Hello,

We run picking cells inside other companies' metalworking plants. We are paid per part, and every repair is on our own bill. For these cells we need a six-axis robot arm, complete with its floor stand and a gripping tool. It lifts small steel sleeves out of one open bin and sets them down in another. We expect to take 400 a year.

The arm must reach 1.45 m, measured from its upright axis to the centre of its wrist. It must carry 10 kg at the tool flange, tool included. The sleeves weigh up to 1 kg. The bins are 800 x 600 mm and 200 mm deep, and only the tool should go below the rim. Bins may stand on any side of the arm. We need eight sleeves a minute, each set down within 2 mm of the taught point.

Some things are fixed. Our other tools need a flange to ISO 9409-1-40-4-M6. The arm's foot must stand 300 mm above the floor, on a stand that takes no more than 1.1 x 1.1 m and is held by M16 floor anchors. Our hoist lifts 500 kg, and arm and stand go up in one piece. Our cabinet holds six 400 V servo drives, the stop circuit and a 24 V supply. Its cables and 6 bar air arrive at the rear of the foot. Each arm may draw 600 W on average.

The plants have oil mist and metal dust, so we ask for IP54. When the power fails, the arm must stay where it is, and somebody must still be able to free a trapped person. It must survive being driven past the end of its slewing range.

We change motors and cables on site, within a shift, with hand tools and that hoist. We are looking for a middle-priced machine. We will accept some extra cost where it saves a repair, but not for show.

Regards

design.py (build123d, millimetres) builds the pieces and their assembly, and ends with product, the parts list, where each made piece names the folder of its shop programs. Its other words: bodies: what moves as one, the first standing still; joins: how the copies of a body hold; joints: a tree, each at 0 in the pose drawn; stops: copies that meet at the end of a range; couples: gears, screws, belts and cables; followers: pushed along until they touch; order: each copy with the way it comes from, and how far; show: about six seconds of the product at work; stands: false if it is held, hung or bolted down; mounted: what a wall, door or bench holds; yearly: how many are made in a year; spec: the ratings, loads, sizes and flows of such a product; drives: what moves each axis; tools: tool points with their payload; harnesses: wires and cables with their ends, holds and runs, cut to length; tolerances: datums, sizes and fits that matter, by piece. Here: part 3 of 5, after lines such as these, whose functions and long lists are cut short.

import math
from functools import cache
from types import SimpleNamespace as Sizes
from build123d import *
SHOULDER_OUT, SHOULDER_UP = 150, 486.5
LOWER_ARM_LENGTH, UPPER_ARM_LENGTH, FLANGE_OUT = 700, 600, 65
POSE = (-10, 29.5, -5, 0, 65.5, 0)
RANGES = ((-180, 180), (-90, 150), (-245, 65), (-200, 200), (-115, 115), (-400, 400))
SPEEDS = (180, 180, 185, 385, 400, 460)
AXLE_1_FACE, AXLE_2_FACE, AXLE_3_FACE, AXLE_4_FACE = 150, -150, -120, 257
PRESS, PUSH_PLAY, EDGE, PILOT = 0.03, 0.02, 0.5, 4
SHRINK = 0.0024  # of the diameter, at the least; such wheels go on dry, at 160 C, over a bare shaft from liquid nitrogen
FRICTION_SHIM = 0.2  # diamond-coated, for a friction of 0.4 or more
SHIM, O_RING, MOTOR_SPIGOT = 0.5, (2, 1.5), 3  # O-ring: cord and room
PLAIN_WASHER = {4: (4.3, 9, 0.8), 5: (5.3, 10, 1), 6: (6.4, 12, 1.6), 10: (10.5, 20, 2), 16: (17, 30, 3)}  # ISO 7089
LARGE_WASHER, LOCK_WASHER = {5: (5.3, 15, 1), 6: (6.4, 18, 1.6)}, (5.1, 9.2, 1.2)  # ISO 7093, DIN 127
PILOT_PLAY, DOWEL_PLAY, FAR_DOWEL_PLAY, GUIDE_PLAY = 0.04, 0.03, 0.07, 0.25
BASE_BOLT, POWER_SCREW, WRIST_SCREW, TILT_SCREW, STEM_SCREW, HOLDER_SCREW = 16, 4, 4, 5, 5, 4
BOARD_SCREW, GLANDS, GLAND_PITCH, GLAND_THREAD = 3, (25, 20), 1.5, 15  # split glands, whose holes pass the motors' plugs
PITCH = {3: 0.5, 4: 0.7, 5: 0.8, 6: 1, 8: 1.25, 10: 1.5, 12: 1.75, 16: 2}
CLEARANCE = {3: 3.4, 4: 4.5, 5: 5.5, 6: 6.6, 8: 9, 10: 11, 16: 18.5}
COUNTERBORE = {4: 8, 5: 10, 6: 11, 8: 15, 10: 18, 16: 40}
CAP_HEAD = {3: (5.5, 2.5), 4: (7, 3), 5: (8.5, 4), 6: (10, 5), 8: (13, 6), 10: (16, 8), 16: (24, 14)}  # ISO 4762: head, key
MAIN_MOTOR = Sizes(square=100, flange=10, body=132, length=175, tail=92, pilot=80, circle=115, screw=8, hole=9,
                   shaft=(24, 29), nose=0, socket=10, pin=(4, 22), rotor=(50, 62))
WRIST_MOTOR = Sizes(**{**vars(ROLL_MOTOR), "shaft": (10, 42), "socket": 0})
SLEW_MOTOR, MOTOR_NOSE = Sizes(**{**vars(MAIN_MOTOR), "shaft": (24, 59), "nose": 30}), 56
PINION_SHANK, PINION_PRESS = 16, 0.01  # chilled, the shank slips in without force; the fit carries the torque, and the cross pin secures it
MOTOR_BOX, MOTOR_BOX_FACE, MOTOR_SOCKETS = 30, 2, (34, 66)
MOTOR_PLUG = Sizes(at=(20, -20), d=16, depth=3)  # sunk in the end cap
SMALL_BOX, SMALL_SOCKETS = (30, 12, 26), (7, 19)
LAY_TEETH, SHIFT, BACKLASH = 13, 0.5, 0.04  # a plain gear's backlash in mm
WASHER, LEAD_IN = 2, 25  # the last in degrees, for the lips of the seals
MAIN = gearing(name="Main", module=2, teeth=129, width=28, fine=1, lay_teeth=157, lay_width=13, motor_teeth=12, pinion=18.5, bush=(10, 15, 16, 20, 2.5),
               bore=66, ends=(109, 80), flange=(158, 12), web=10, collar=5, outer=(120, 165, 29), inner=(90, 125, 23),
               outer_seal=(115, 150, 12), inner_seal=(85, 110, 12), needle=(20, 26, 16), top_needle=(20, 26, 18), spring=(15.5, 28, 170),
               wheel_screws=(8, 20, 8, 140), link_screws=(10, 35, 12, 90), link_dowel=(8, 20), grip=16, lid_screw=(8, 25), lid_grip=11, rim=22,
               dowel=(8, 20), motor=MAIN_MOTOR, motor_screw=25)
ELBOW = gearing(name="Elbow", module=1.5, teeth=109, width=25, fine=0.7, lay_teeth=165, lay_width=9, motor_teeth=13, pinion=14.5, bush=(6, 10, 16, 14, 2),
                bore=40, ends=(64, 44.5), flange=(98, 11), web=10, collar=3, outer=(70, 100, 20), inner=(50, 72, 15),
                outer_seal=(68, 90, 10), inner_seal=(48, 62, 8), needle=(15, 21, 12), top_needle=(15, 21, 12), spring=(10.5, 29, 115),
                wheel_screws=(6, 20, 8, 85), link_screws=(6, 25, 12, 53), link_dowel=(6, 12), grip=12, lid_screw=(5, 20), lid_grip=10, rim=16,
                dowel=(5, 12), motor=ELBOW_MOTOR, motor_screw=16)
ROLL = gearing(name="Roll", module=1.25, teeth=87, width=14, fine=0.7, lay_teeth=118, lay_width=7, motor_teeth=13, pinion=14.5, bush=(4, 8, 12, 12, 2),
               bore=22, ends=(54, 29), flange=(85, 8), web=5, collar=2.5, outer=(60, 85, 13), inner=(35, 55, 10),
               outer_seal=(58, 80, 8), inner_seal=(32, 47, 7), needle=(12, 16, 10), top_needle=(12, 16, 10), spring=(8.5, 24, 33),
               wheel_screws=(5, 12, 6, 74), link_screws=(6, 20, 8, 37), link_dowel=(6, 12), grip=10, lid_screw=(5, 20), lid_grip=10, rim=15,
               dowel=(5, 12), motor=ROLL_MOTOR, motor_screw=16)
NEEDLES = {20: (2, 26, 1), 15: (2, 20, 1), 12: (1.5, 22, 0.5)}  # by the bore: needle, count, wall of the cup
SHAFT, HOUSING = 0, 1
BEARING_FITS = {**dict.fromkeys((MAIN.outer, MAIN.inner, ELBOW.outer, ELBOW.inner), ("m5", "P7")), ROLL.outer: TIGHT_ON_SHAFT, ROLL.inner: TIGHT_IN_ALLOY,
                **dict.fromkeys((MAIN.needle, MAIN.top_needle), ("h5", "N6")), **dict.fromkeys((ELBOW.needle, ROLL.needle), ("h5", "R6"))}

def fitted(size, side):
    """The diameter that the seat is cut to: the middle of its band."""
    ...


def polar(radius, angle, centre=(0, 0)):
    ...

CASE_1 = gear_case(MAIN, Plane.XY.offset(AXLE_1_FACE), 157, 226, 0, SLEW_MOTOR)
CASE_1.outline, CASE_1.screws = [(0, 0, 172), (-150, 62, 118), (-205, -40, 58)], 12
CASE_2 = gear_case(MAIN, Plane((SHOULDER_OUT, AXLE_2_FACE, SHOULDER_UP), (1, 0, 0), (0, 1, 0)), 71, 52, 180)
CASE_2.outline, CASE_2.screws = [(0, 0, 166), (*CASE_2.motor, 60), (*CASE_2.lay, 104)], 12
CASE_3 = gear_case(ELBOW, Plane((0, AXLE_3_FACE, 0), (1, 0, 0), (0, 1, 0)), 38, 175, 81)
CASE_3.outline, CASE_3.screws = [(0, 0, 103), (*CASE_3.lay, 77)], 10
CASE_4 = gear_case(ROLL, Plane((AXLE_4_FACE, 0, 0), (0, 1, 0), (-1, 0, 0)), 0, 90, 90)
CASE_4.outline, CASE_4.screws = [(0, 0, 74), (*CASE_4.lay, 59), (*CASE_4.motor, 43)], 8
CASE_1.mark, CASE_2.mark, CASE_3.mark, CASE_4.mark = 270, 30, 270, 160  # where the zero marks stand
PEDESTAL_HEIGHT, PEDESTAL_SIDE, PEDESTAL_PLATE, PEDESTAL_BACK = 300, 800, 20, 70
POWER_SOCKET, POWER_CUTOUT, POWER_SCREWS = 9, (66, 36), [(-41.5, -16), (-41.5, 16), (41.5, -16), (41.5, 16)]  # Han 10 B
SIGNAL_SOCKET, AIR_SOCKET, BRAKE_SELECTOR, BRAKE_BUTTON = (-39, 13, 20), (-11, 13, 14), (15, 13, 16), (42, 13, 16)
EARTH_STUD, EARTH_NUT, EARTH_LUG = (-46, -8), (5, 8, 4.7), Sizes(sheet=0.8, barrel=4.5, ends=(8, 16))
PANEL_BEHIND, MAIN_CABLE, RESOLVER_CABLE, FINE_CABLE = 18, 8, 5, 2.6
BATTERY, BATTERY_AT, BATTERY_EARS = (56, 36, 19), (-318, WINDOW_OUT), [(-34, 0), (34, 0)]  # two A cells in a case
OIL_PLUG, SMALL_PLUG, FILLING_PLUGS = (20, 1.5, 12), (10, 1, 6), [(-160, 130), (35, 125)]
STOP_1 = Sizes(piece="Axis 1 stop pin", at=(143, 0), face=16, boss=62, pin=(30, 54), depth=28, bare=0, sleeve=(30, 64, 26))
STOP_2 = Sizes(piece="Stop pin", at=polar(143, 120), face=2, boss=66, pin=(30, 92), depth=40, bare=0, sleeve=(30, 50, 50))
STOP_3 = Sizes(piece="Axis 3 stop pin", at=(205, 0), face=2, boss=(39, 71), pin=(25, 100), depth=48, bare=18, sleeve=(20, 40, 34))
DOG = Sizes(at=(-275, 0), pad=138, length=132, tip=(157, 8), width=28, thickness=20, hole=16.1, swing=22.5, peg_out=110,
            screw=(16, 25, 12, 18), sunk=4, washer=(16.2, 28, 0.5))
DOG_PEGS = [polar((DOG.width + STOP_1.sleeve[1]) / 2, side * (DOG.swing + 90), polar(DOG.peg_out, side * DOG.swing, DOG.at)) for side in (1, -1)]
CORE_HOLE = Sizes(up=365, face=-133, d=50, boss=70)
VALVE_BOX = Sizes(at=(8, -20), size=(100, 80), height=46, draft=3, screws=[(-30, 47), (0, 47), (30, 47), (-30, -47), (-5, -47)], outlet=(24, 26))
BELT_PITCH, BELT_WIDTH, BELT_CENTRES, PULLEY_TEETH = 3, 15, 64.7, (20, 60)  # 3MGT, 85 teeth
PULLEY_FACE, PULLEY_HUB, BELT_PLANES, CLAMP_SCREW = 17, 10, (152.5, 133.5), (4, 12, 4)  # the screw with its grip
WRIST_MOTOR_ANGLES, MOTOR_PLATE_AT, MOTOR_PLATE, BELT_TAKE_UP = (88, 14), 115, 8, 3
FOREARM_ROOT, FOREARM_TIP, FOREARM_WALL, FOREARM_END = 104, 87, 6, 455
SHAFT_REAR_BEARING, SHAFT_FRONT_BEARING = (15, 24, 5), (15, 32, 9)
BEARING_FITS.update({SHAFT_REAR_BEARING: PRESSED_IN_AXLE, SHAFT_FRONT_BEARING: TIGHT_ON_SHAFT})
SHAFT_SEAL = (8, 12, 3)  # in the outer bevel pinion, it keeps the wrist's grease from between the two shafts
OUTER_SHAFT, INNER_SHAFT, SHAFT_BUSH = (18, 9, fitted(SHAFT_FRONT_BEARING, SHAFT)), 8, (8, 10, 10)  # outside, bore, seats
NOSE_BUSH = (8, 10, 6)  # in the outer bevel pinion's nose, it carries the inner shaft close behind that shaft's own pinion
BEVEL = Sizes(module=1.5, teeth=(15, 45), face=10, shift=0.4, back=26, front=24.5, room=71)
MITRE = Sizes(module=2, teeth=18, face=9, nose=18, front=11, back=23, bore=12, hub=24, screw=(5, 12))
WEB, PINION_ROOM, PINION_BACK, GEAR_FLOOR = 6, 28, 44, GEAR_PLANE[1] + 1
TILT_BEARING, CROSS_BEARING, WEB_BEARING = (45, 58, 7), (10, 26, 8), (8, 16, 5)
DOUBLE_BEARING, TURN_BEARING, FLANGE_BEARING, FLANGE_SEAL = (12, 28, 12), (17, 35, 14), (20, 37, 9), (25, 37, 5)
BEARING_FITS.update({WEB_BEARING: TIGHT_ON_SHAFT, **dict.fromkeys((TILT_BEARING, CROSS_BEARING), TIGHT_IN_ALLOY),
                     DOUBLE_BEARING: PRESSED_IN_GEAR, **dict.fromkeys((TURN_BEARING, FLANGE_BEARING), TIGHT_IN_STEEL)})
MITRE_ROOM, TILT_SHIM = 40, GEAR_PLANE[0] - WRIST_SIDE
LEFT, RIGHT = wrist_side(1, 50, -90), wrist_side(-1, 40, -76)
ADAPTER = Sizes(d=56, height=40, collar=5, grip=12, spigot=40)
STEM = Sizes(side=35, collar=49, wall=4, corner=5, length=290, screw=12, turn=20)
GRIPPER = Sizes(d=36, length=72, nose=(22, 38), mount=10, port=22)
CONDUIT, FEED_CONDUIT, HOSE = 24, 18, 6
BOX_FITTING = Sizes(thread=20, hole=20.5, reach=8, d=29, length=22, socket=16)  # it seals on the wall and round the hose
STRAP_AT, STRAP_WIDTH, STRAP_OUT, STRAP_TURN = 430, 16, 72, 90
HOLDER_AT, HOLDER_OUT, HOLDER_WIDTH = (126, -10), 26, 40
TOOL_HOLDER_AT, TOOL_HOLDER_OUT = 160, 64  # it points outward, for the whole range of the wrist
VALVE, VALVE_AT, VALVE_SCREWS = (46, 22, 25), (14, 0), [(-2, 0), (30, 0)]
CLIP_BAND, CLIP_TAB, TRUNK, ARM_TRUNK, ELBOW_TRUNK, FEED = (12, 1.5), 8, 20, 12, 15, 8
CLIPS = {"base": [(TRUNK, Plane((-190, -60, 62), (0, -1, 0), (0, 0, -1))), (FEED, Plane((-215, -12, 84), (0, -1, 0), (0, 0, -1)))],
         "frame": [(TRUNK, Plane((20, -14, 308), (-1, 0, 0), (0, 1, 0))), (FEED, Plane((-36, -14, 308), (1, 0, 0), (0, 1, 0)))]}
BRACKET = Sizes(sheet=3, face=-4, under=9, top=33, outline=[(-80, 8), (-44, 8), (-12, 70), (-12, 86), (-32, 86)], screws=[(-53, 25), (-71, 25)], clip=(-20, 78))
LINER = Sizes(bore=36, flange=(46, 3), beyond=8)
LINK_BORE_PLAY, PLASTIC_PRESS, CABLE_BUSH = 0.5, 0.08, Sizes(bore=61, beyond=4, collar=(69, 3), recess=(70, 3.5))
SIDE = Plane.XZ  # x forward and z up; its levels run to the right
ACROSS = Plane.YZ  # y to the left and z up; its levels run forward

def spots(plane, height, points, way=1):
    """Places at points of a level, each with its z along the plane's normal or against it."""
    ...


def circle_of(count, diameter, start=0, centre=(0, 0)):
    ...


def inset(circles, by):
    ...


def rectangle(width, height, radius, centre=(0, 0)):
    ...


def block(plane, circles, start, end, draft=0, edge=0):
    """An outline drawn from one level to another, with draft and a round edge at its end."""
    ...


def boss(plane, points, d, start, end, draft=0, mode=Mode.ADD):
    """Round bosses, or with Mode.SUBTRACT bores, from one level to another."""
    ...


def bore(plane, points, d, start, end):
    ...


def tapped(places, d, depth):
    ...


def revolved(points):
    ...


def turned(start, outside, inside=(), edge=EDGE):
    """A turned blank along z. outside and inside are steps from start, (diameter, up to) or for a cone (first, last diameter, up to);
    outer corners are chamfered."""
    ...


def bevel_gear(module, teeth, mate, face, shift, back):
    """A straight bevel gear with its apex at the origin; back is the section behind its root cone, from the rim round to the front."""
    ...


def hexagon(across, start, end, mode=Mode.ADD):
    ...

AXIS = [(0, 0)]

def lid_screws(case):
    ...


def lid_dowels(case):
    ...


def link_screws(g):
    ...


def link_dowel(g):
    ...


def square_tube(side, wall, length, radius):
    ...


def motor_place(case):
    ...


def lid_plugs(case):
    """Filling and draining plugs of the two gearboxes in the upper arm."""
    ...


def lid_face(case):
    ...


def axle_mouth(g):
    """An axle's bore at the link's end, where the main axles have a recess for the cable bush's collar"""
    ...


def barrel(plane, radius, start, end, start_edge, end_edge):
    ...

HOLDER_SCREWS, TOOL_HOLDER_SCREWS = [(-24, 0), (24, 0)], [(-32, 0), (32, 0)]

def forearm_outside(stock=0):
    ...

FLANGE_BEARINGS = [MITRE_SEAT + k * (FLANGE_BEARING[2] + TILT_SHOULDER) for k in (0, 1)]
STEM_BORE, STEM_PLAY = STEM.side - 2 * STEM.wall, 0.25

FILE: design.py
def make_tool_stem():
    with BuildPart() as stem:
        add(square_tube(STEM.side, STEM.wall, STEM.length, STEM.corner))
        bore(Plane.YZ, [(0, STEM.screw), (0, STEM.length - STEM.screw)], CLEARANCE[5], -STEM.side, STEM.side)
        bore(Plane.ZX, [(TOOL_HOLDER_AT - ADAPTER.height + u, v) for u, v in TOOL_HOLDER_SCREWS], HOLDER_SCREW, 0, STEM.side)
    return stem.part


def gripper_mount_blank():
    return turned(-ADAPTER.spigot, [(STEM_BORE - STEM_PLAY, 0), (STEM.collar, GRIPPER.mount)], edge=1)


def make_gripper_mount():
    with BuildPart() as mount:
        add(gripper_mount_blank())
        bore(Plane.YZ, [(0, -STEM.screw)], STEM_SCREW, -STEM.side, STEM.side)
        tapped(spots(Plane.XY, GRIPPER.mount, AXIS), 8, 13)
    return mount.part


# ================================================================ what holds the harnesses
def clip_boss(plane, height, d=14):
    boss(plane, AXIS, d, -height, 0, draft=5)


def clip_holes(link):
    tapped([plane.location for bundle, plane in CLIPS[link]], 5, 10.5)


def make_cable_bracket():
    t, y, z, ((rear, root), (front, _)) = BRACKET.sheet, BRACKET.face, BRACKET.under, BRACKET.outline[:2]
    with BuildPart() as bracket:
        with BuildSketch(ACROSS.offset(rear)) as foot:
            Polygon((y, z), (root, z), (root, z + t), (y + t, z + t), (y + t, BRACKET.top), (y, BRACKET.top), align=None)
            for corner, radius in (((y + t, z + t), t), ((y, z), 2 * t)):
                fillet(foot.vertices().sort_by_distance(corner)[0], radius)
        extrude(amount=front - rear)
        with BuildSketch(Plane.XY.offset(z)) as arm:
            Polygon(*BRACKET.outline, align=None)
            fillet(arm.vertices().sort_by(Axis.Y)[2:], 6)
            with Locations(BRACKET.clip):
                Circle(CLEARANCE[5] / 2, mode=Mode.SUBTRACT)
        extrude(amount=t)
        bore(SIDE, BRACKET.screws, CLEARANCE[5], -y, -y - t)
    return bracket.part


def make_cable_liner():
    """Keeps the cables off the steel of axle 3 and the heads of its screws"""
    start, top = -PILOT - ELBOW.grip - LINER.beyond, ELBOW.top + LINER.flange[1]
    loose, tight = ELBOW.bore - 0.2, ELBOW.bore + PLASTIC_PRESS
    return turned(start, [(loose, ELBOW.top - 30), (loose, tight, ELBOW.top - 27), (tight, ELBOW.top), (LINER.flange[0], top)],
                  [(LINER.bore + 2, LINER.bore, start + 3), (LINER.bore, top - 3), (LINER.bore, LINER.bore + 3, top)], edge=0.3)


def make_cable_bush():
    """Keeps the cables off the edge of the casting where they leave axles 1 and 2. Its collar is shut in between the casting and the axle"""
    hole, top, (collar, thickness) = CABLE_BUSH.bore, CABLE_BUSH.beyond, CABLE_BUSH.collar
    seat, floor = MAIN.bore + LINK_BORE_PLAY, FRICTION_SHIM - MAIN.grip
    return turned(floor - thickness, [(collar, floor), (seat + PLASTIC_PRESS, top)], [(hole, -2), (hole, hole + 1, 1.5), (hole + 1, hole + 3, top)], edge=0.4)


# ================================================================ bought parts
@cache
def make_screw(d, length):
    head, key = CAP_HEAD[d]
    with BuildPart() as screw:
        add(turned(-length, [(d, 0), (head, d)], edge=0.08 * d))
        hexagon(key, 0.45 * d, d, Mode.SUBTRACT)
    return screw.part


def make_nut(d, across, height):
    with BuildPart() as nut:
        hexagon(across, 0, height)
        bore(Plane.XY, AXIS, d, 0, height)
    return nut.part


def make_ring(inside, outside, width):
    return turned(0, [(outside, width)], [(inside, width)], edge=0.2)


def make_o_ring(m):
    return Torus((m.pilot - O_RING[0]) / 2, O_RING[0] / 2)


def make_washer(inside, outside, thickness):
    return turned(0, [(outside, thickness)], [(inside, thickness)], edge=0)


def make_shim(bearing, shoulder):
    """A shim under a bearing's outer ring."""
    return make_washer(shoulder, bearing[1] - 0.2, SHIM)


def make_friction_shim(g):
    with BuildPart() as shim:
        add(make_washer(axle_mouth(g) + 1, g.ends[0] - 1, FRICTION_SHIM))
        bore(Plane.XY, link_screws(g), CLEARANCE[g.link_screws[0]], 0, FRICTION_SHIM)
        bore(Plane.XY, link_dowel(g), g.link_dowel[0] + 0.2, 0, FRICTION_SHIM)
    return shim.part


def make_wheel_shim(inside, outside, holes, screw):
    """The friction shim under an output wheel."""
    with BuildPart() as shim:
        add(make_washer(inside + 1, outside - 1, FRICTION_SHIM))
        bore(Plane.XY, holes, CLEARANCE[screw], 0, FRICTION_SHIM)
    return shim.part


def make_final_wheel_shim(g):
    return make_wheel_shim(g.wheel_pilot, g.flange[0], circle_of(*g.wheel_screws[2:]), g.wheel_screws[0])


def make_grease_ring(size):
    """A sheet ring that is clamped behind a taper bearing's cone and runs on the face of its cup."""
    inside, outside, lip = size[0] / 2 + 0.05, size[1] / 2 - 1.5, 0.2 * size[2] - 0.05
    return revolved([(inside, -SHIM), (outside - 4, -SHIM), (outside, lip - 1.5), (outside, lip), (outside - SHIM, lip), (outside - SHIM, lip - 1.3),
                     (outside - 4.2, 0), (inside, 0)])


def make_thrust_bush(g):
    inside, outside, length, flange, thickness = g.bush
    return turned(0, [(flange, thickness), (outside, length)], [(inside, length)], edge=0.3)


def make_wave_spring(g):
    return make_washer(g.spring[0], g.needle[0], g.spring_room - 0.05)


def make_damper(stop):
    return make_ring(stop.sleeve[0] - 0.5, *stop.sleeve[1:])


def make_shoulder_screw(shoulder, length, d, threaded):
    with BuildPart() as screw:
        add(turned(-threaded, [(d, 0), (shoulder, length), (1.5 * shoulder, length + 11)]))
        hexagon(shoulder / 2, length + 5, length + 11, Mode.SUBTRACT)
    return screw.part


def make_pin(d, length):
    return turned(0, [(d, length)], edge=0.1 * d)


def make_spring_pin(d, length):
    """As it sits in its hole, with its slot in the line of the load."""
    with BuildPart() as pin:
        Cylinder(d / 2, length)
        chamfer(pin.edges().filter_by(GeomType.CIRCLE), 0.1 * d)
        Cylinder(0.3 * d, length, mode=Mode.SUBTRACT)
        with Locations((d / 2, 0)):
            Box(d, 0.12 * d, length, mode=Mode.SUBTRACT)
    return pin.part


def make_plug(d, pitch, length):
    with BuildPart() as plug:
        add(turned(-length, [(d, 0)], edge=pitch / 2))
        hexagon(d / 2, -length / 2, 0, Mode.SUBTRACT)
    return plug.part


def make_standoff(d, across, length):
    with BuildPart() as post:
        hexagon(across, 0, length)
        boss(Plane.XY, AXIS, d, 0, -d - 3)
        bore(Plane.XY, AXIS, d, length, length - 2 * d)
    return post.part


def make_bearing(size, outer):
    """One ring of a sealed ball bearing."""
    inside, outside, width = size
    parting, edge = inside + 0.55 * (outside - inside), min(EDGE, (outside - inside) / 20)
    groove, play = parting + 0.2 * (outside - inside), 0 if outer else 0.06
    track = [(parting - play, (width + play) / 3), (groove - play, (2 * width - play) / 3), (parting - play, width)]
    return turned(0, *(([(outside, width)], track) if outer else (track, [(inside, width)])), edge=edge / 2)

def make_needle_bearing(size, outer):
    """The drawn cup, or the needles in their cage."""
    (inside, outside, width), (needle, count, wall) = size, NEEDLES[size[0]]
    middle, room = (inside + needle) / 2, width - 2 * wall
    with BuildPart() as part:
        if outer:
            Cylinder(outside / 2, width)
            fillet(part.edges().filter_by(GeomType.CIRCLE), 0.8 * wall)
            Cylinder(outside / 2 - wall, room, mode=Mode.SUBTRACT)
            Cylinder(inside / 2 + 0.2 * needle, width, mode=Mode.SUBTRACT)
        else:
            Cylinder(middle + 0.25 * needle, room - 0.2)
            Cylinder(middle - 0.2 * needle, room, mode=Mode.SUBTRACT)
            with PolarLocations(middle, count):
                Cylinder(needle / 2 - 0.01, room - 0.4 * needle - 0.6)
    return Pos(0, 0, width / 2) * part.part


def make_taper_bearing(size, outer):
    """Cup, or cone with its rollers; the cup's back is at z = 0."""
    inside, outside, width = size
    depth, slope = (outside - inside) / 2, math.tan(math.radians(13))
    race, roller = outside / 2 - 0.42 * depth, 0.17 * depth
    if outer:
        return revolved([(race, 0), (outside / 2 - 1, 0), (outside / 2, 1), (outside / 2, 0.8 * width), (race + 0.8 * width * slope, 0.8 * width)])
    track = race - 1.9 * roller
    with BuildPart() as cone:
        add(revolved([(inside / 2, 1), (track + slope, 1), (track + 0.82 * width * slope, 0.82 * width), (race, 0.82 * width), (race, width),
                      (inside / 2 + 1, width), (inside / 2, width - 1)]))
        with PolarLocations(0, 24), Locations(Pos(race + 0.42 * width * slope, 0, 0.42 * width) * Rot(0, 13, 0) * Pos(-roller - 0.04, 0, 0)):
            Cylinder(roller, 0.62 * width)
    return cone.part


def make_seal(size):
    """Radial lip seal; the air side is at z = 0."""
    inside, outside, width = (v / k for v, k in zip(size, (2, 2, 1)))
    wall = (outside - inside) / 4
    return revolved([(inside + wall / 2, 0), (outside - EDGE, 0), (outside, EDGE), (outside, width), (outside - wall, width), (outside - wall, wall),
                     (inside + 1.5 * wall, wall), (inside + wall, 0.8 * width), (inside, 0.8 * width), (inside, 0.6 * width)])


def rotor_steps(m, gap=0):
    """Shaft, magnet rotor, brake disc and resolver rotor inside a motor."""
    shaft, (d, length) = m.shaft[0] + gap / 10, m.rotor
    start = m.flange + 14
    brake = start + length + 12
    return [(shaft, start - gap), (d + gap, start + length + gap), (shaft, brake - gap), (1.3 * d + gap, brake + 4 + gap),
            (shaft, m.body + 4 - gap), (m.shaft[0] + 8 + gap, m.body + 16 + gap)]


def make_motor(m):
    corners, half = circle_of(4, m.circle, 45), m.square / 2
    with BuildPart() as motor:
        add(block(Plane.XY, rectangle(m.square, m.square, 6), 0, m.body))
        with Locations((0, 0, m.flange)), GridLocations(m.square, m.square, 2, 2):
            notch = 2 * (half - corners[0][0]) + COUNTERBORE[m.screw] + 2 + BELT_TAKE_UP * (m is WRIST_MOTOR)
            add(block(Plane.XY, rectangle(notch, notch, m.screw), 0, m.body), mode=Mode.SUBTRACT)
        add(barrel(Plane.XY, m.tail / 2, m.body - 2, m.length, 1, m.tail / 12))
        boss(Plane.XY, AXIS, m.pilot - PILOT_PLAY, 0, -MOTOR_SPIGOT)
        if m.nose:
            boss(Plane.XY, AXIS, MOTOR_NOSE, 0, -MOTOR_SPIGOT - m.nose)
        bore(Plane.XY, corners, m.hole, 0, m.flange)
        for x, y in corners if m is WRIST_MOTOR else ():  # slots, to tighten the belt
            add(block(Plane.XY, [(x + u * BELT_TAKE_UP / 2, y, m.hole / 2) for u in (-1, 1)], 0, m.flange), mode=Mode.SUBTRACT)
        if m.square == MAIN_MOTOR.square:
            for height, length in ((sum(MOTOR_SOCKETS) / 2, 58), (m.length - 24, 32)):
                add(block(Plane.ZX, rectangle(length, MOTOR_BOX, 4, (height, MOTOR_BOX_FACE - MOTOR_BOX / 2)), half - 14, half + MOTOR_BOX - (length < 40) * 8, edge=3))
            bore(Plane.XY, [MOTOR_PLUG.at], MOTOR_PLUG.d, m.length, m.length - MOTOR_PLUG.depth)
        else:
            add(block(Plane.XY, rectangle(SMALL_BOX[0], 2 * SMALL_BOX[1], 2, (0, half)), m.body - SMALL_BOX[2], m.body))
        add(turned(-MOTOR_SPIGOT - m.nose, rotor_steps(m, 1), edge=0), mode=Mode.SUBTRACT)
    return motor.part


def make_rotor(m):
    with BuildPart() as rotor:
        add(turned(-m.shaft[1], rotor_steps(m)))
        if m.socket:
            bore(Plane.XY, AXIS, m.socket, -m.shaft[1], PINION_SHANK + 1 - m.shaft[1])
            boss(Plane.XY, AXIS, m.socket, -m.shaft[1], 0.6 - m.shaft[1], draft=45, mode=Mode.SUBTRACT)
            bore(ACROSS, [(0, PINION_SHANK / 2 - m.shaft[1])], m.pin[0], -m.shaft[0], m.shaft[0])
    return rotor.part


def pulley_radius(teeth):
    return teeth * BELT_PITCH / math.tau - 0.38


def clamp_plane(shaft):
    """Where the screw crosses the slit of a pulley's hub; z runs toward its head."""
    return Plane((0, shaft / 2 + 3.5, PULLEY_FACE / 2 + PULLEY_HUB - 4.5), (0, 1, 0), (1, 0, 0))


def make_pulley(teeth, shaft):
    """Its teeth lie about z = 0 and its slit clamping hub above; the small one has flanges."""
    radius, half, (d, length, grip), hub = pulley_radius(teeth), PULLEY_FACE / 2, CLAMP_SCREW, shaft + 18
    with BuildPart() as pulley:
        with BuildSketch():
            Circle(radius)
            with PolarLocations(radius - 0.2, teeth):
                Circle(0.95, mode=Mode.SUBTRACT)
        extrude(amount=half, both=True)
        if teeth == PULLEY_TEETH[0]:
            for way in (1, -1):
                boss(Plane.XY, AXIS, 2 * radius + 4, way * (half - 0.7), way * half)
        boss(Plane.XY, AXIS, hub, half, half + PULLEY_HUB)
        bore(Plane.XY, AXIS, shaft + PUSH_PLAY, -half, half + PULLEY_HUB)
        with Locations((0, 0, half + 0.5)):
            for width, height in ((1, PULLEY_HUB), (hub, 0.8)):
                Box(width, hub, height, align=(Align.CENTER, Align.MIN, Align.MIN), mode=Mode.SUBTRACT)
        for size, start, end in ((d, 0, -hub), (CLEARANCE[d], 0, grip), (CAP_HEAD[d][0] + 0.5, grip, hub)):
            bore(clamp_plane(shaft), AXIS, size, start, end)
    return pulley.part


def make_belt():
    wheels = [(0, 0, pulley_radius(PULLEY_TEETH[1])), (BELT_CENTRES, 0, pulley_radius(PULLEY_TEETH[0]))]
    with BuildPart() as belt:
        add(block(Plane.XY, inset(wheels, -1), -BELT_WIDTH / 2, BELT_WIDTH / 2))
        add(block(Plane.XY, wheels, -BELT_WIDTH / 2, BELT_WIDTH / 2), mode=Mode.SUBTRACT)
    return belt.part


def make_bevel_wheel():
    hole = fitted(WEB_BEARING, SHAFT) * (1 - SHRINK) / 2
    return bevel_gear(BEVEL.module, *BEVEL.teeth[::-1], BEVEL.face, -BEVEL.shift, lambda toe, heel: [
        (heel.X - 1.5, 19), (9, 20), (9, BEVEL.back), (hole + EDGE, BEVEL.back), (hole, BEVEL.back - EDGE), (hole, 15), (toe.X - 0.5, 15)])


def make_outer_bevel_pinion():
    hole, seat, floor, (_, outside, width) = NOSE_BUSH[1] / 2, (OUTER_SHAFT[2] - PRESS) / 2, PINION_BACK - 8 - EDGE, SHAFT_SEAL
    return bevel_gear(BEVEL.module, *BEVEL.teeth, BEVEL.face, BEVEL.shift, lambda toe, heel: [
        (heel.X, PINION_BACK), (seat, PINION_BACK), (seat, floor), (outside / 2, floor), (outside / 2, floor - width), (hole, floor - width),
        (hole, BEVEL.front), (toe.X - 0.3, BEVEL.front)])


def make_inner_bevel_pinion():
    hole, back = INNER_SHAFT * (1 - SHRINK) / 2, RIGHT.cross - LEFT.cross + BEVEL.front - WASHER
    return bevel_gear(BEVEL.module, *BEVEL.teeth, BEVEL.face, BEVEL.shift, lambda toe, heel: [
        (7, back), (hole, back), (hole, BEVEL.front), (toe.X - 0.3, BEVEL.front)])


def make_mitre_gear():
    """It is pressed on cold, with the shaft's far end on the anvil."""
    hole, hub, nose = MITRE.bore / 2, MITRE.hub / 2, MITRE.nose / 2
    return bevel_gear(MITRE.module, MITRE.teeth, MITRE.teeth, MITRE.face, 0, lambda toe, heel: [
        (hub, heel.Z + 1.5), (hub, MITRE.back - EDGE), (hub - EDGE, MITRE.back), (hole + EDGE, MITRE.back), (hole, MITRE.back - EDGE),
        (hole, MITRE.front), (nose, MITRE.front), (nose, toe.Z)])


def make_hole_plug():
    return turned(-8, [*((CORE_HOLE.d + 0.6 * (-1) ** k, 2 * k - 6) for k in range(4)), (CORE_HOLE.boss - 6, 2)], [(CORE_HOLE.d - 5, 0), (0, 2)], edge=0.3)


def make_sealing_cap():
    return turned(0, [(MITRE_ROOM, 5)], [(0, 1.5), (MITRE_ROOM - 4, 5)])


def make_gland(thread, cable):
    with BuildPart() as gland:
        add(turned(-GLAND_THREAD, [(thread, 5), (thread + 3, 14)], edge=1))
        hexagon(thread + 4, 0, 4)
        bore(Plane.XY, AXIS, cable, -GLAND_THREAD, 14)
    return gland.part


def make_box_fitting():
    f = BOX_FITTING
    with BuildPart() as fitting:
        add(turned(-f.reach, [(f.thread, 0), (f.d - 0.5, f.length)]))
        hexagon(f.d, 0, 5)
        bore(Plane.XY, AXIS, HOSE, -f.reach, f.length)
        bore(Plane.XY, AXIS, CONDUIT, f.length - f.socket, f.length)
    return fitting.part


def make_clip(bundle):
    """A rubber-lined P-clip on its screw hole; the bundle runs along y."""
    (width, wall), centre = CLIP_BAND, clip_centre(bundle)[::2]
    with BuildPart() as clip:
        add(block(Plane.XY, rectangle(centre[0] + width / 2, width, 2, (centre[0] / 2 - width / 4, 0)), 0, 2 * wall))
        boss(SIDE, [centre], bundle + 2 * wall, -width / 2, width / 2)
        bore(SIDE, [centre], bundle, -width, width)
        bore(Plane.XY, AXIS, CLEARANCE[5], 0, 2 * wall)
    return clip.part


def clip_centre(bundle):
    return CLIP_TAB + bundle / 2, 0, bundle / 2 + CLIP_BAND[1] + 0.2


def make_earth_lug():
    (hole, ring, _), (start, end), centre = PLAIN_WASHER[5], EARTH_LUG.ends, [(0, EARTH_LUG.barrel / 2 - 0.1)]
    with BuildPart() as lug:
        add(block(Plane.XY, [(0, 0, ring / 2), (0, -start - 1, 1.5)], 0, EARTH_LUG.sheet))
        boss(SIDE, centre, EARTH_LUG.barrel, start, end)
        bore(Plane.XY, AXIS, hole, 0, EARTH_LUG.sheet)
    return lug.part


def make_power_socket():
    with BuildPart() as socket:
        add(block(Plane.XY, rectangle(93, 43, 4), 0, 5))
        add(block(Plane.XY, rectangle(73, 43, 5), 5, 28))
        add(block(Plane.XY, rectangle(POWER_CUTOUT[0] - 2, POWER_CUTOUT[1] - 2, 3), 0, -18))
        add(block(Plane.XY, rectangle(66, 36, 3), 28, 14), mode=Mode.SUBTRACT)
        bore(Plane.XY, POWER_SCREWS, CLEARANCE[4], 0, 5)
    return socket.part


def make_panel_part(d, front, back, mouth):
    """A round socket, fitting or button with its collar in front of the connector plate and its thread behind."""
    return turned(-back, [(d, 0), (d + 5, 3), (d - 1, front)], [(0, front - 4), (mouth, front)] if mouth else ())


def make_selector():
    with BuildPart() as selector:
        add(make_panel_part(BRAKE_SELECTOR[2], 6, PANEL_BEHIND, 0))
        add(block(Plane.XY, rectangle(5, 14, 2), 5, 16, edge=1))
    return selector.part


def make_solenoid_valve():
    top = VALVE_BOX.height - 3
    with BuildPart() as valve:
        add(block(Plane.XY, rectangle(*VALVE[:2], 2, VALVE_AT), top - VALVE[2], top))
        bore(Plane.XY, VALVE_SCREWS, 3, top, top - 7)
    return valve.part


def make_battery():
    with BuildPart() as battery:
        add(block(Plane.XY, rectangle(*BATTERY[:2], 4), 0, BATTERY[2], edge=3))
        add(block(Plane.XY, rectangle(BATTERY[0] + 22, 12, 4), 0, 2))
        bore(Plane.XY, BATTERY_EARS, CLEARANCE[3], 0, 2)
    return battery.part


def make_gripper():
    with BuildPart() as gripper:
        add(turned(-11, [(8, 0), (GRIPPER.d, GRIPPER.length), (GRIPPER.nose[0], GRIPPER.length + GRIPPER.nose[1])], edge=1))
        add(block(Plane.ZX, rectangle(16, 26, 3, (GRIPPER.port, 0)), 10, GRIPPER.d / 2 + 24, edge=2))
    return gripper.part


def make_conduit_holder(conduit=CONDUIT, out=HOLDER_OUT):
    """A clamp for corrugated conduit, which runs along y, on a foot with two screw holes."""
    with BuildPart() as holder:
        add(block(Plane.XY, rectangle(60, 20, 5), 0, 5))
        add(block(Plane.XY, rectangle(20, 18, 3), 5, out))
        add(barrel(SIDE.shift_origin((0, 0, out)), conduit / 2 + 6, -HOLDER_WIDTH / 2, HOLDER_WIDTH / 2, 3, 3))
        bore(SIDE, [(0, out)], conduit, -HOLDER_WIDTH, HOLDER_WIDTH)
        bore(Plane.XY, HOLDER_SCREWS, CLEARANCE[4], 0, 5)
    return holder.part


TOOL_CLAMP = Plane(Pos(0, 0, TOOL_HOLDER_OUT - STEM.side / 2) * Rot(0, 180, 0))


def make_tool_holder():
    """A clamp for the conduit's end, in a fork that the hose passes."""
    with BuildPart() as holder:
        add(block(Plane.XY, rectangle(76, 32, 5), 0, 5))
        for y in (-13, 13):
            add(block(Plane.XY, rectangle(24, 6, 2, (0, y)), 5, TOOL_CLAMP.origin.Z))
        add(barrel(TOOL_CLAMP, CONDUIT / 2 + 7, -HOLDER_WIDTH / 2, HOLDER_WIDTH / 2, 5, 5))
        bore(TOOL_CLAMP, AXIS, CONDUIT, -HOLDER_WIDTH / 2, HOLDER_WIDTH / 2)
        bore(Plane.XY, TOOL_HOLDER_SCREWS, CLEARANCE[HOLDER_SCREW], 0, 5)
    return holder.part


STRAP_START = STRAP_AT - AXLE_4_FACE - STRAP_WIDTH / 2


def make_strap():
    with BuildPart() as strap:
        boss(Plane.XY, AXIS, FOREARM_TIP + 4, STRAP_START, STRAP_START + STRAP_WIDTH)
        add(forearm_outside(), mode=Mode.SUBTRACT)
    return strap.part


def make_strap_holder():
    """A saddle that the strap draws onto the forearm, with a clamp for the conduit."""
    ends = (STRAP_START - 4, STRAP_START + STRAP_WIDTH + 2)
    with BuildPart() as holder:
        add(block(Plane.XY, rectangle(STRAP_OUT - 30, 24, 2, (STRAP_OUT / 2 + 15, 0)), *ends))
        add(block(Plane.XY, rectangle(16, 10, 2, (STRAP_OUT + CONDUIT / 2 + 8, 0)), STRAP_START, STRAP_START + STRAP_WIDTH - 2))
        add(barrel(Plane.XY.shift_origin((STRAP_OUT, 0, 0)), CONDUIT / 2 + 5, *ends, 2, 2))
        bore(Plane.XY, [(STRAP_OUT, 0)], CONDUIT, *ends)
        add(forearm_outside(), mode=Mode.SUBTRACT)
        add(make_strap(), mode=Mode.SUBTRACT)
    return holder.part


# ================================================================ the links as they stand
def turn(angle):
    return Rot(0, 0, angle)


def up(height):
    return Pos(0, 0, height)


def over(height):
    """At that height, upside down."""
    return Pos(0, 0, height) * Rot(180, 0, 0)


BASE = up(PEDESTAL_HEIGHT) * turn(-90)
FRAME = BASE * turn(POSE[0])
LOWER_ARM = FRAME * Pos(SHOULDER_OUT, 0, SHOULDER_UP) * Rot(0, POSE[1], 0)
UPPER_ARM = LOWER_ARM * up(LOWER_ARM_LENGTH) * Rot(0, POSE[2], 0)
FOREARM = UPPER_ARM * Rot(POSE[3], 0, 0)
WRIST = FOREARM * Pos(UPPER_ARM_LENGTH, 0, 0)
TILT = WRIST * Rot(0, POSE[4], 0) * ACROSS.location
SPINDLE = TILT * turn(POSE[5])
TOOL = SPINDLE * up(FLANGE_OUT)


def point(place, *local):
    return [round(v, 3) for v in (place * Pos(*local or (0, 0, 0))).position]


def way(place, *local):
    return [round(v, 6) for v in (place * Pos(*local or (0, 0, 1))).position - place.position]


# ================================================================ parts list
WHITE, BLACK = "#ece7dc paint", "#1d1e21 paint"
IRON, ALLOY, GEAR_STEEL, MILD = "cast iron", "aluminium A356", "case-hardening steel 16MnCr5", "mild steel S235"
PIECES = {}


def made(material, finish, *names):
    for name in names:
        PIECES[name] = {"folder": name.lower().replace(" ", "_"), "material": material, "finish": finish}


def bought(name, sold_as, material, finish, grams=None, **more):
    PIECES[name] = {"bought": sold_as, "material": material, "finish": finish, **({"grams": grams} if grams else {}), **more}
    return name


def thread(male, d, pitch, place, start, end):
    return {"male": male, "d": d, "pitch": pitch, "from": point(place, 0, 0, start), "to": point(place, 0, 0, end)}


HERE = Location()
made(MILD, "#585a5c paint", "Pedestal top")
made(MILD, BLACK, "Pedestal leg", "Pedestal rail", "Pedestal foot")
made(IRON, WHITE, "Base", "Frame")
made("ductile iron", WHITE, "Axis 1 lid", "Axis 2 lid")
made(ALLOY, WHITE, "Lower arm", "Upper arm housing", "Axis 3 lid", "Axis 4 lid", "Forearm tube", "Wrist housing", "Left wrist cover", "Right wrist cover")
made("ABS", "#ece7dc plastic", "Frame cover", "Elbow cover", "Valve box")
made("aluminium 5052-H32", WHITE, "Lower arm cover")
made(MILD, "zinc steel", "Bottom plate", "Connector plate", "Power plate", "Cable bracket", "Board carrier")
made("alloy steel 42CrMo4", "zinc steel", "Stop dog")
made("acetal (POM)", "white plastic", "Cable liner", "Cable bush")
made("foam", "light grey foam", "Connector gasket", "Frame gasket", "Lower arm gasket", "Elbow gasket", "Valve box gasket")
made("aluminium 6061-T6", "aluminium", "Bearing retainer", "Motor plate", "Pillar")
made("alloy steel 42CrMo4", "steel", "Main axle", "Elbow axle", "Roll axle", "Trunnion", "Tool flange", "Outer drive shaft", "Inner drive shaft", "Idler pin",
     *(stop.piece for stop in (STOP_1, STOP_2, STOP_3)))
made(GEAR_STEEL, "steel", *(f"{g.name} {part}" for g in (MAIN, ELBOW, ROLL) for part in ("final wheel", "intermediate shaft", "intermediate wheel")),
     "Main motor pinion", "Small motor pinion", "Cross shaft", "Axis 5 idler", "Axis 6 idler", "Tilt wheel", "Turn wheel")
made("steel C45", WHITE, "Tilt body")
made("aluminium 6061-T6", "#77716f anodised aluminium", "Tool adapter")
made("aluminium 6063-T6", "white paint", "Tool stem")
made("aluminium 6061-T6", "white paint", "Gripper mount", "Stem collar")
made("FR4", "green plastic", "Measurement board")

for size, rating, brake, grams in (("Main", "1.9 kW, 4.5 N m", 7, (5200, 1420)), ("Slew", "1.9 kW, 4.5 N m, front bearing in a nose", 7, (5350, 1530)),
                                   ("Elbow", "800 W, 2 N m", 2.4, (1900, 550)),
                                   ("Roll", "260 W, 0.64 N m, hollow shaft", 1.3, (1150, 250)), ("Wrist", "260 W, 0.64 N m", 1.3, (1150, 220))):
    rated = f"AC servo motor 400 V, {rating}, 4000 rpm, with resolver, PTC thermistor and holding brake {brake} N m"
    bought(f"{size} motor", rated, "aluminium", WHITE if size in ("Main", "Slew") else "black paint", grams[0])
    bought(f"{size} motor rotor", rated, "steel", "steel", grams[1])

BEARINGS = {MAIN.outer: "32924", MAIN.inner: "32918", ELBOW.outer: "32914", ELBOW.inner: "32910", ROLL.outer: "61912", ROLL.inner: "61907",
            MAIN.needle: "HK2016", MAIN.top_needle: "HK2018RS", ELBOW.needle: "HK1512", ROLL.needle: "HK1210", SHAFT_REAR_BEARING: "61802",
            SHAFT_FRONT_BEARING: "6002", TILT_BEARING: "61809", CROSS_BEARING: "6000", WEB_BEARING: "688", DOUBLE_BEARING: "3001", TURN_BEARING: "3003",
            FLANGE_BEARING: "71904"}

# ================================================================ copies, in the order in which they are fitted
PLACES, BODIES, JOINS, JOINTS, COUPLES, FOLLOWERS, STOPS, DRIVES = {}, {"base": []}, [], [], [], [], [], []
BENCHES = [[]]


def fit(piece, body, place, to=None, how="press"):
    """One more copy of a piece, joined to another copy if that is given."""
    PLACES.setdefault(piece, []).append(place)
    name = f"{piece}-{len(PLACES[piece])}"
    BODIES.setdefault(body, []).append(name)
    if to:
        JOINS.append([name, to, how])
    return name


def put(copies, place=None, travel=0):
    """A step of the order: the copies come along the place's z from that far off, or by a list of moves that leads outward."""
    step = {"put": [copies] if isinstance(copies, str) else list(copies)}
    if isinstance(travel, list):
        step["path"] = [way(place, *move) for move in travel]
    elif travel:
        step.update({"from": way(place, 0, 0, math.copysign(1, travel)), "travel": abs(travel)})
    BENCHES[-1].append(step)
    return copies


def aside():
    BENCHES.append([])


def bring(name, place, travel):
    """Fits what was built aside."""
    steps = BENCHES.pop()
    BENCHES[-1].append({"group": name, "steps": steps})
    put("@" + name, place, travel)


def places(place, height, points, way=1):
    return [place * Pos(*p) * (up(height) if way > 0 else over(height)) for p in points]


def washers(d, body, seats):
    PIECES[f"Washer M{d}"] = {"bought": f"ISO7089 M{d}"}
    return [fit(f"Washer M{d}", body, seat) for seat in seats]


def clamping_screw(d, length, body, seat):
    """One screw on a large washer."""
    piece = bought(f"Large washer M{d}", "large washer ISO7093 M{}, {} x {}".format(d, *LARGE_WASHER[d][1:]), "steel", "zinc steel")
    put(fit(piece, body, seat), seat, 60)
    screws(d, length, body, [seat * up(LARGE_WASHER[d][2])], 60)


def shim(size, picked, body, place, travel):
    put(fit(bought(f"Shim {size}", f"ground shim ring, {size} outside, picked {picked}", "steel", "steel"), body, place), place, travel)


def friction_shim(size, body, place, travel):
    put(fit(bought(f"Friction shim {size}", f"diamond-coated friction shim {size} x {FRICTION_SHIM}", "steel", "grey steel"), body, place), place, travel)


# All screws are of class 12.9 and have a polyamide locking patch (DIN 267-28), which their catalogue names leave out
def screws(d, length, body, seats, travel=None, beside=None, washer=False):
    """Cap screws that go in at one step; those that lie beside a tube come in one by one from the side."""
    piece = f"Screw M{d}x{length}"
    PIECES[piece] = {"bought": f"ISO4762 M{d}x{length}", "finish": "blackened steel" if d > 8 else "zinc steel"}
    lots = [washers(d, body, seats)] if washer else []
    lots.append([fit(piece, body, seat * up(PLAIN_WASHER[d][2] if washer else 0)) for seat in seats])
    for names in lots:
        if not beside:
            put(names, seats[0], travel or length + 4)
            continue
        for name, seat in zip(names, seats):
            x, y, z = (beside.inverse() * seat).position
            BENCHES[-1].append({"put": [name], "path": [way(seat, 0, 0, length + d / 4), way(beside, x, y, 0)]})


def gasket(piece, body, place, holes):
    """A foam gasket, with a washer in each hole that the screw is drawn down on."""
    put(fit(piece, body, place), place, 40)
    put(washers(5, body, places(place, 0, holes)), place, 40)


def nut(d, pitch, body, seats, travel=160):
    piece = f"Nut M{d}"
    if pitch == PITCH.get(d):
        PIECES[piece] = {"bought": f"ISO4032 M{d}"}
    else:
        bought(piece, f"thin panel nut M{d}x{pitch}", "brass C360", "nickel", threads=[thread(False, d, pitch, HERE, 0, 3)])
    put([fit(piece, body, seat) for seat in seats], seats[0], travel)


def dowels(d, length, body, seats, to):
    piece = f"Dowel {d}x{length}"
    PIECES[piece] = {"bought": f"ISO2338 {d}x{length}"}
    return put([fit(piece, body, seat, to) for seat in seats], seats[0], length + 4)


def bearing(size, place, housing, shaft):
    """Both rings of a bearing; housing and shaft are each a body, and the copy that the ring sits on."""
    number = BEARINGS[size]
    kind = {"HK": "drawn cup needle", "32": "taper roller", "30": "sealed double-row ball", "71": "angular contact ball"}.get(number[:2], "sealed ball")
    sold_as = f"{kind} bearing {number}, {size[0]} x {size[1]} x {size[2]}" + ", clearance C3" * (kind == "sealed ball" or size == DOUBLE_BEARING)
    return [fit(bought(f"Bearing {number} {ring}", sold_as, "bearing steel 100Cr6", "ground steel"), body, place, None if BEARING_FITS[size][side] in ("h5", "H6") else to)
            for ring, side, (body, to) in (("outer", HOUSING, housing), ("inner", SHAFT, shaft))]


def seal(size, body, place, to):
    return fit(bought(f"Seal {size[0]}", "rotary shaft seal {} x {} x {}, type A, nbr".format(*size), "rubber NBR", "black rubber"), body, place, to)


def oil_plug(size, body, place):
    piece = bought(f"Oil plug M{size[0]}", f"screw plug DIN 906 M{size[0]}x{size[1]}", "steel", "blackened steel", threads=[thread(True, *size[:2], HERE, 0, -size[2])])
    put(fit(piece, body, place), place, 20)


def buffered_pin(stop, body, place, casting):
    """A pin under a stretched sleeve; gives the sleeve."""
    pin, (seat, outside, length) = put(fit(stop.piece, body, place * up(-stop.depth), casting), place, 60), stop.sleeve
    sleeve = bought(f"Damper {outside}x{length}", f"polyurethane buffer sleeve {outside} x {seat - 0.5} x {length}, 95 Shore A", "TPU", "black rubber")
    return put(fit(sleeve, body, place * up(stop.bare), pin), place, 60)


def damper(stop, case, link, body, casting):
    """The stop that an axis meets past the ends of its range."""
    return buffered_pin(stop, body, link * case.plane.location * Pos(*stop.at) * over(stop.face), casting)


def stop_dog(sleeve):
    place = BASE * Pos(*DOG.at, DOG.pad)
    pegs = [buffered_pin(STOP_1, "base", seat, "Base-1") for seat in places(BASE, DOG.pad, DOG_PEGS)]
    put(fit(bought("Dog washer", "bronze thrust washer {:.0f} x {} x {}".format(*DOG.washer), "phosphor bronze", "bronze"), "base", place), place, 40)
    dog = put(fit("Stop dog", "stop dog", place * up(DOG.washer[2] + 0.05)), place, 40)
    screw = bought("Shoulder screw", "shoulder screw {} x {}, M{}, ISO 7379, 12.9".format(*DOG.screw), "steel", "blackened steel",
                   threads=[thread(True, DOG.screw[2], PITCH[DOG.screw[2]], HERE, 0, -DOG.screw[3])])
    put(fit(screw, "base", place * up(-DOG.sunk)), place, 60)
    hinge("stop dog", "base", "stop dog", place * up(DOG.thickness / 2), range=[-DOG.swing, DOG.swing])
    STOPS.extend({"joint": "stop dog", "at": side * DOG.swing, "between": [dog, peg]} for side, peg in zip((1, -1), pegs))
    FOLLOWERS.append({"joint": "stop dog", "between": [dog, sleeve], "pushed": True})


def hinge(name, on, moves, place, **more):
    JOINTS.append({"name": name, "type": "hinge", "on": on, "moves": moves, "at": point(place), "axis": way(place), **more})


def meshing(angle, teeth, direction, mate):
    """How far the mate is turned when the gear is turned by angle and the mate lies in that direction."""
    return direction + 180 + (180 - (angle - direction) * teeth) / mate


LINKS = ("base", "frame", "lower arm", "upper arm", "forearm", "tilt body", "flange")
AXES = (FRAME * CASE_1.plane.location * up(MAIN.web_at), FRAME * CASE_2.plane.location * up(MAIN.web_at), UPPER_ARM * CASE_3.plane.location * up(ELBOW.web_at),
        UPPER_ARM * CASE_4.plane.location * over(ROLL.web_at), WRIST * LEFT.plane.location, TILT * up(FLANGE_BEARINGS[1]))
for k, place in enumerate(AXES):  # the controller ends each range; dampers stand past the ends of axes 1 to 3
    hinge(f"axis {k + 1}", *LINKS[k:k + 2], place, range=[end - POSE[k] for end in RANGES[k]])


def gearbox(number, case, link, casting, body, axle_body, sense):
    """Builds an axis's gearing into its casting from the lid's side. sense: how the axle turns in the case when the axis moves."""
    g, axis, box = case.g, f"axis {number}", link * case.plane.location
    angle = sense * POSE[number - 1]
    axle_at, lay_at, lay_body = box * turn(angle), box * Pos(*case.lay), f"{axis} intermediate"
    lid, axle = fit(f"Axis {number} lid", body, box), fit(f"{g.name} axle", axle_body, axle_at)
    shaft = fit(f"{g.name} intermediate shaft", lay_body, lay_at * turn(meshing(angle, g.teeth, case.lay_angle, LAY_TEETH)))
    put(seal(g.inner_seal, body, box * over(g.inner_seal_at + g.inner_seal[2]), casting), box, -150)
    inner = bearing(g.inner, box * over(g.floor + g.inner[2]), (body, casting), (axle_body, axle))
    outer = bearing(g.outer, box * up(g.outer_at), (body, lid), (axle_body, axle))
    # Taper bearings come apart: the cups are pressed into casting and lid, and the cones onto the axle on the bench. Axle and lid then go in without force.
    apart = g is not ROLL
    put(inner[0] if apart else inner, box, -150)
    spring = bought(f"Wave spring {g.needle[0]}", "multi-turn wave spring {} x {}, free length {}, {} N as fitted".format(g.needle[0], *g.spring), "spring steel", "blackened steel")
    put(fit(spring, body, lay_at * over(g.pocket_ends[1])), box, -150)
    bush = bought(f"Thrust bush {g.needle[0]}", "flanged sintered bronze bush ISO 2795, {} x {} x {}, flange {} x {}".format(*g.bush), "sintered bronze", "bronze")
    put(fit(bush, body, lay_at * up(g.lay_ends[1] + 0.05)), box, -150)
    put(bearing(g.top_needle, lay_at * over(g.needle_ends[1]), (body, casting), (lay_body, None)), box, -150)
    aside()
    put(shaft)
    case.wheel = put(fit(f"{g.name} intermediate wheel", lay_body, lay_at * up(g.lay_wheel_at) * turn(case.motor_angle), shaft), box, 50)
    bring(f"{axis} intermediate shaft", box, -150)
    aside()
    put(axle)
    dowels(*g.link_dowel, axle_body, places(axle_at, g.link_dowel[1] / 2 - PILOT, link_dowel(g), -1), axle)
    if g is ROLL:  # the wrist's outer drive shaft slides into this bearing later
        put(bearing(SHAFT_REAR_BEARING, box * over(g.top), (axle_body, axle), ("outer shaft", None)), box, 20)
    friction_shim(g.flange[0] - 1, axle_body, axle_at * up(g.web_at - FRICTION_SHIM), 110)  # the elbow's wheel holds 1500 N m on it, with 11 kN a screw
    wheel = put(fit(f"{g.name} final wheel", axle_body, axle_at), box, 110)
    screws(*g.wheel_screws[:2], axle_body, places(axle_at, g.web_at + g.web, circle_of(*g.wheel_screws[2:])))
    if g is MAIN:  # on axis 1 this bearing and the sealed needle bearing stand above the oil: both are packed with grease
        put(fit(bought("Grease ring", f"Nilos ring {BEARINGS[g.inner]} AV", "steel", "zinc steel"), axle_body, box * up(g.floor)), box, 70)
    if apart:
        put(inner[1], box, 70)
    put(outer[1] if apart else outer, box, -70)
    # The elbow's rollers pass the intermediate wheel a little off centre.
    bring(f"{axis} axle", box, [(0, 0, -6), (*polar(-0.8, case.lay_angle), 0), (0, 0, -164)] if g is ELBOW else -170)
    dowels(*g.dowel, body, places(box, g.split + 0.6 * g.dowel[1], lid_dowels(case), -1), casting)
    aside()
    put(lid)
    shim(g.outer[1], "for preload by the outer ring's measured height over the joint face", body, box * up(g.outer_at - SHIM), 70)
    if apart:
        put(outer[0], box, 70)
    put(bearing(g.needle, lay_at * up(g.needle_ends[0]), (body, lid), (lay_body, None)), box, 40)
    bring(f"{axis} lid", box, -90)  # on a bead of flange sealant, inside its screws and dowels
    screws(*g.lid_screw, body, places(box, g.split - g.lid_grip, lid_screws(case), -1))
    put(seal(g.outer_seal, body, box * up(PILOT), lid), box, -40)  # from outside, once the preload is proved
    friction_shim(g.ends[0] - 1, axle_body, axle_at * up(-PILOT - FRICTION_SHIM), -30)
    for place in places(box, lid_face(case) + 1, lid_plugs(case), -1):
        oil_plug(SMALL_PLUG, body, place)
    hinge(lay_body, body, lay_body, lay_at * up(g.rim_top))
    COUPLES.append({"follows": lay_body, "drive": axis, "ratio": -sense * g.teeth / LAY_TEETH, "between": [shaft, wheel]})
    return axle_at


def motor(number, size, body, place, rated, peak, angle=0, **more):
    name = f"motor {number}"
    parts = [fit(f"{size} motor", body, place), fit(f"{size} motor rotor", name, place * turn(angle))]
    hinge(name, body, name, place * up(10))
    DRIVES.append({"joint": f"axis {number}", "by": parts, "rated": rated, "peak": peak, "speed": SPEEDS[number - 1], "brake": True, **more})
    return parts

def gear_motor(number, case, link, body, rated, peak):
    """Fits a motor with its pinion to the back of a gear case."""
    g, place = case.g, link * motor_place(case)
    angle = meshing(case.motor_angle, g.lay_teeth, case.motor_angle, g.motor_teeth) - case.motor_turn
    ring = bought(f"O-ring {g.motor.pilot}", f"O-ring {g.motor.pilot - 2 * O_RING[0]} x {O_RING[0]}, nbr", "rubber NBR", "black rubber")
    put(fit(ring, body, place * up(-MOTOR_SPIGOT - O_RING[1] / 2)), place, 70)
    aside()
    housing, rotor = put(motor(number, "Slew" if case is CASE_1 else g.name, body, place, rated, peak, angle))
    shaft_end = place * up(g.pinion_at - case.motor_at) * turn(angle)
    # The pinion comes from liquid nitrogen, and a split clamp holds the shaft's free end meanwhile: no force passes the motor's bearings.
    pinion = put(fit("Main motor pinion" if g is MAIN else "Small motor pinion", f"motor {number}", shaft_end, rotor), place, -30)
    piece = bought(f"Spring pin {g.motor.pin[0]}", "slotted spring pin ISO 8752 {} x {}, heavy duty".format(*g.motor.pin), "spring steel", "oiled spring steel", flexible=True)
    across = shaft_end * up(PINION_SHANK / 2) * ACROSS.location
    JOINS.append([put(fit(piece, f"motor {number}", across, rotor), across, 25), pinion, "press"])
    bring(f"motor {number} with pinion", place, 85 if case is CASE_1 else 70)
    screws(g.motor.screw, g.motor_screw, body, places(place, g.motor.flange, circle_of(4, g.motor.circle, 45)))
    COUPLES.append({"follows": f"motor {number}", "drive": f"axis {number} intermediate", "ratio": -g.lay_teeth / g.motor_teeth, "between": [pinion, case.wheel]})


def screw_to_axle(g, body, axle_at):
    """On aluminium these are tightened to 25 kN (M10) and 11 kN (M6): 140 MPa at most under the washers.
    With its friction shim, the elbow's joint then holds 1280 N m, and the shoulder's 4900."""
    screws(*g.link_screws[:2], body, places(axle_at, -PILOT - g.grip, link_screws(g), -1), washer=True)


def facing(place, apex, back, contact, teeth=None):
    """A bevel gear's place: back runs from its apex along its axis, and a tooth (or, given its teeth, a gap) lies toward contact."""
    return place * Plane(apex, contact, back).location * turn(180 / teeth if teeth else 0)
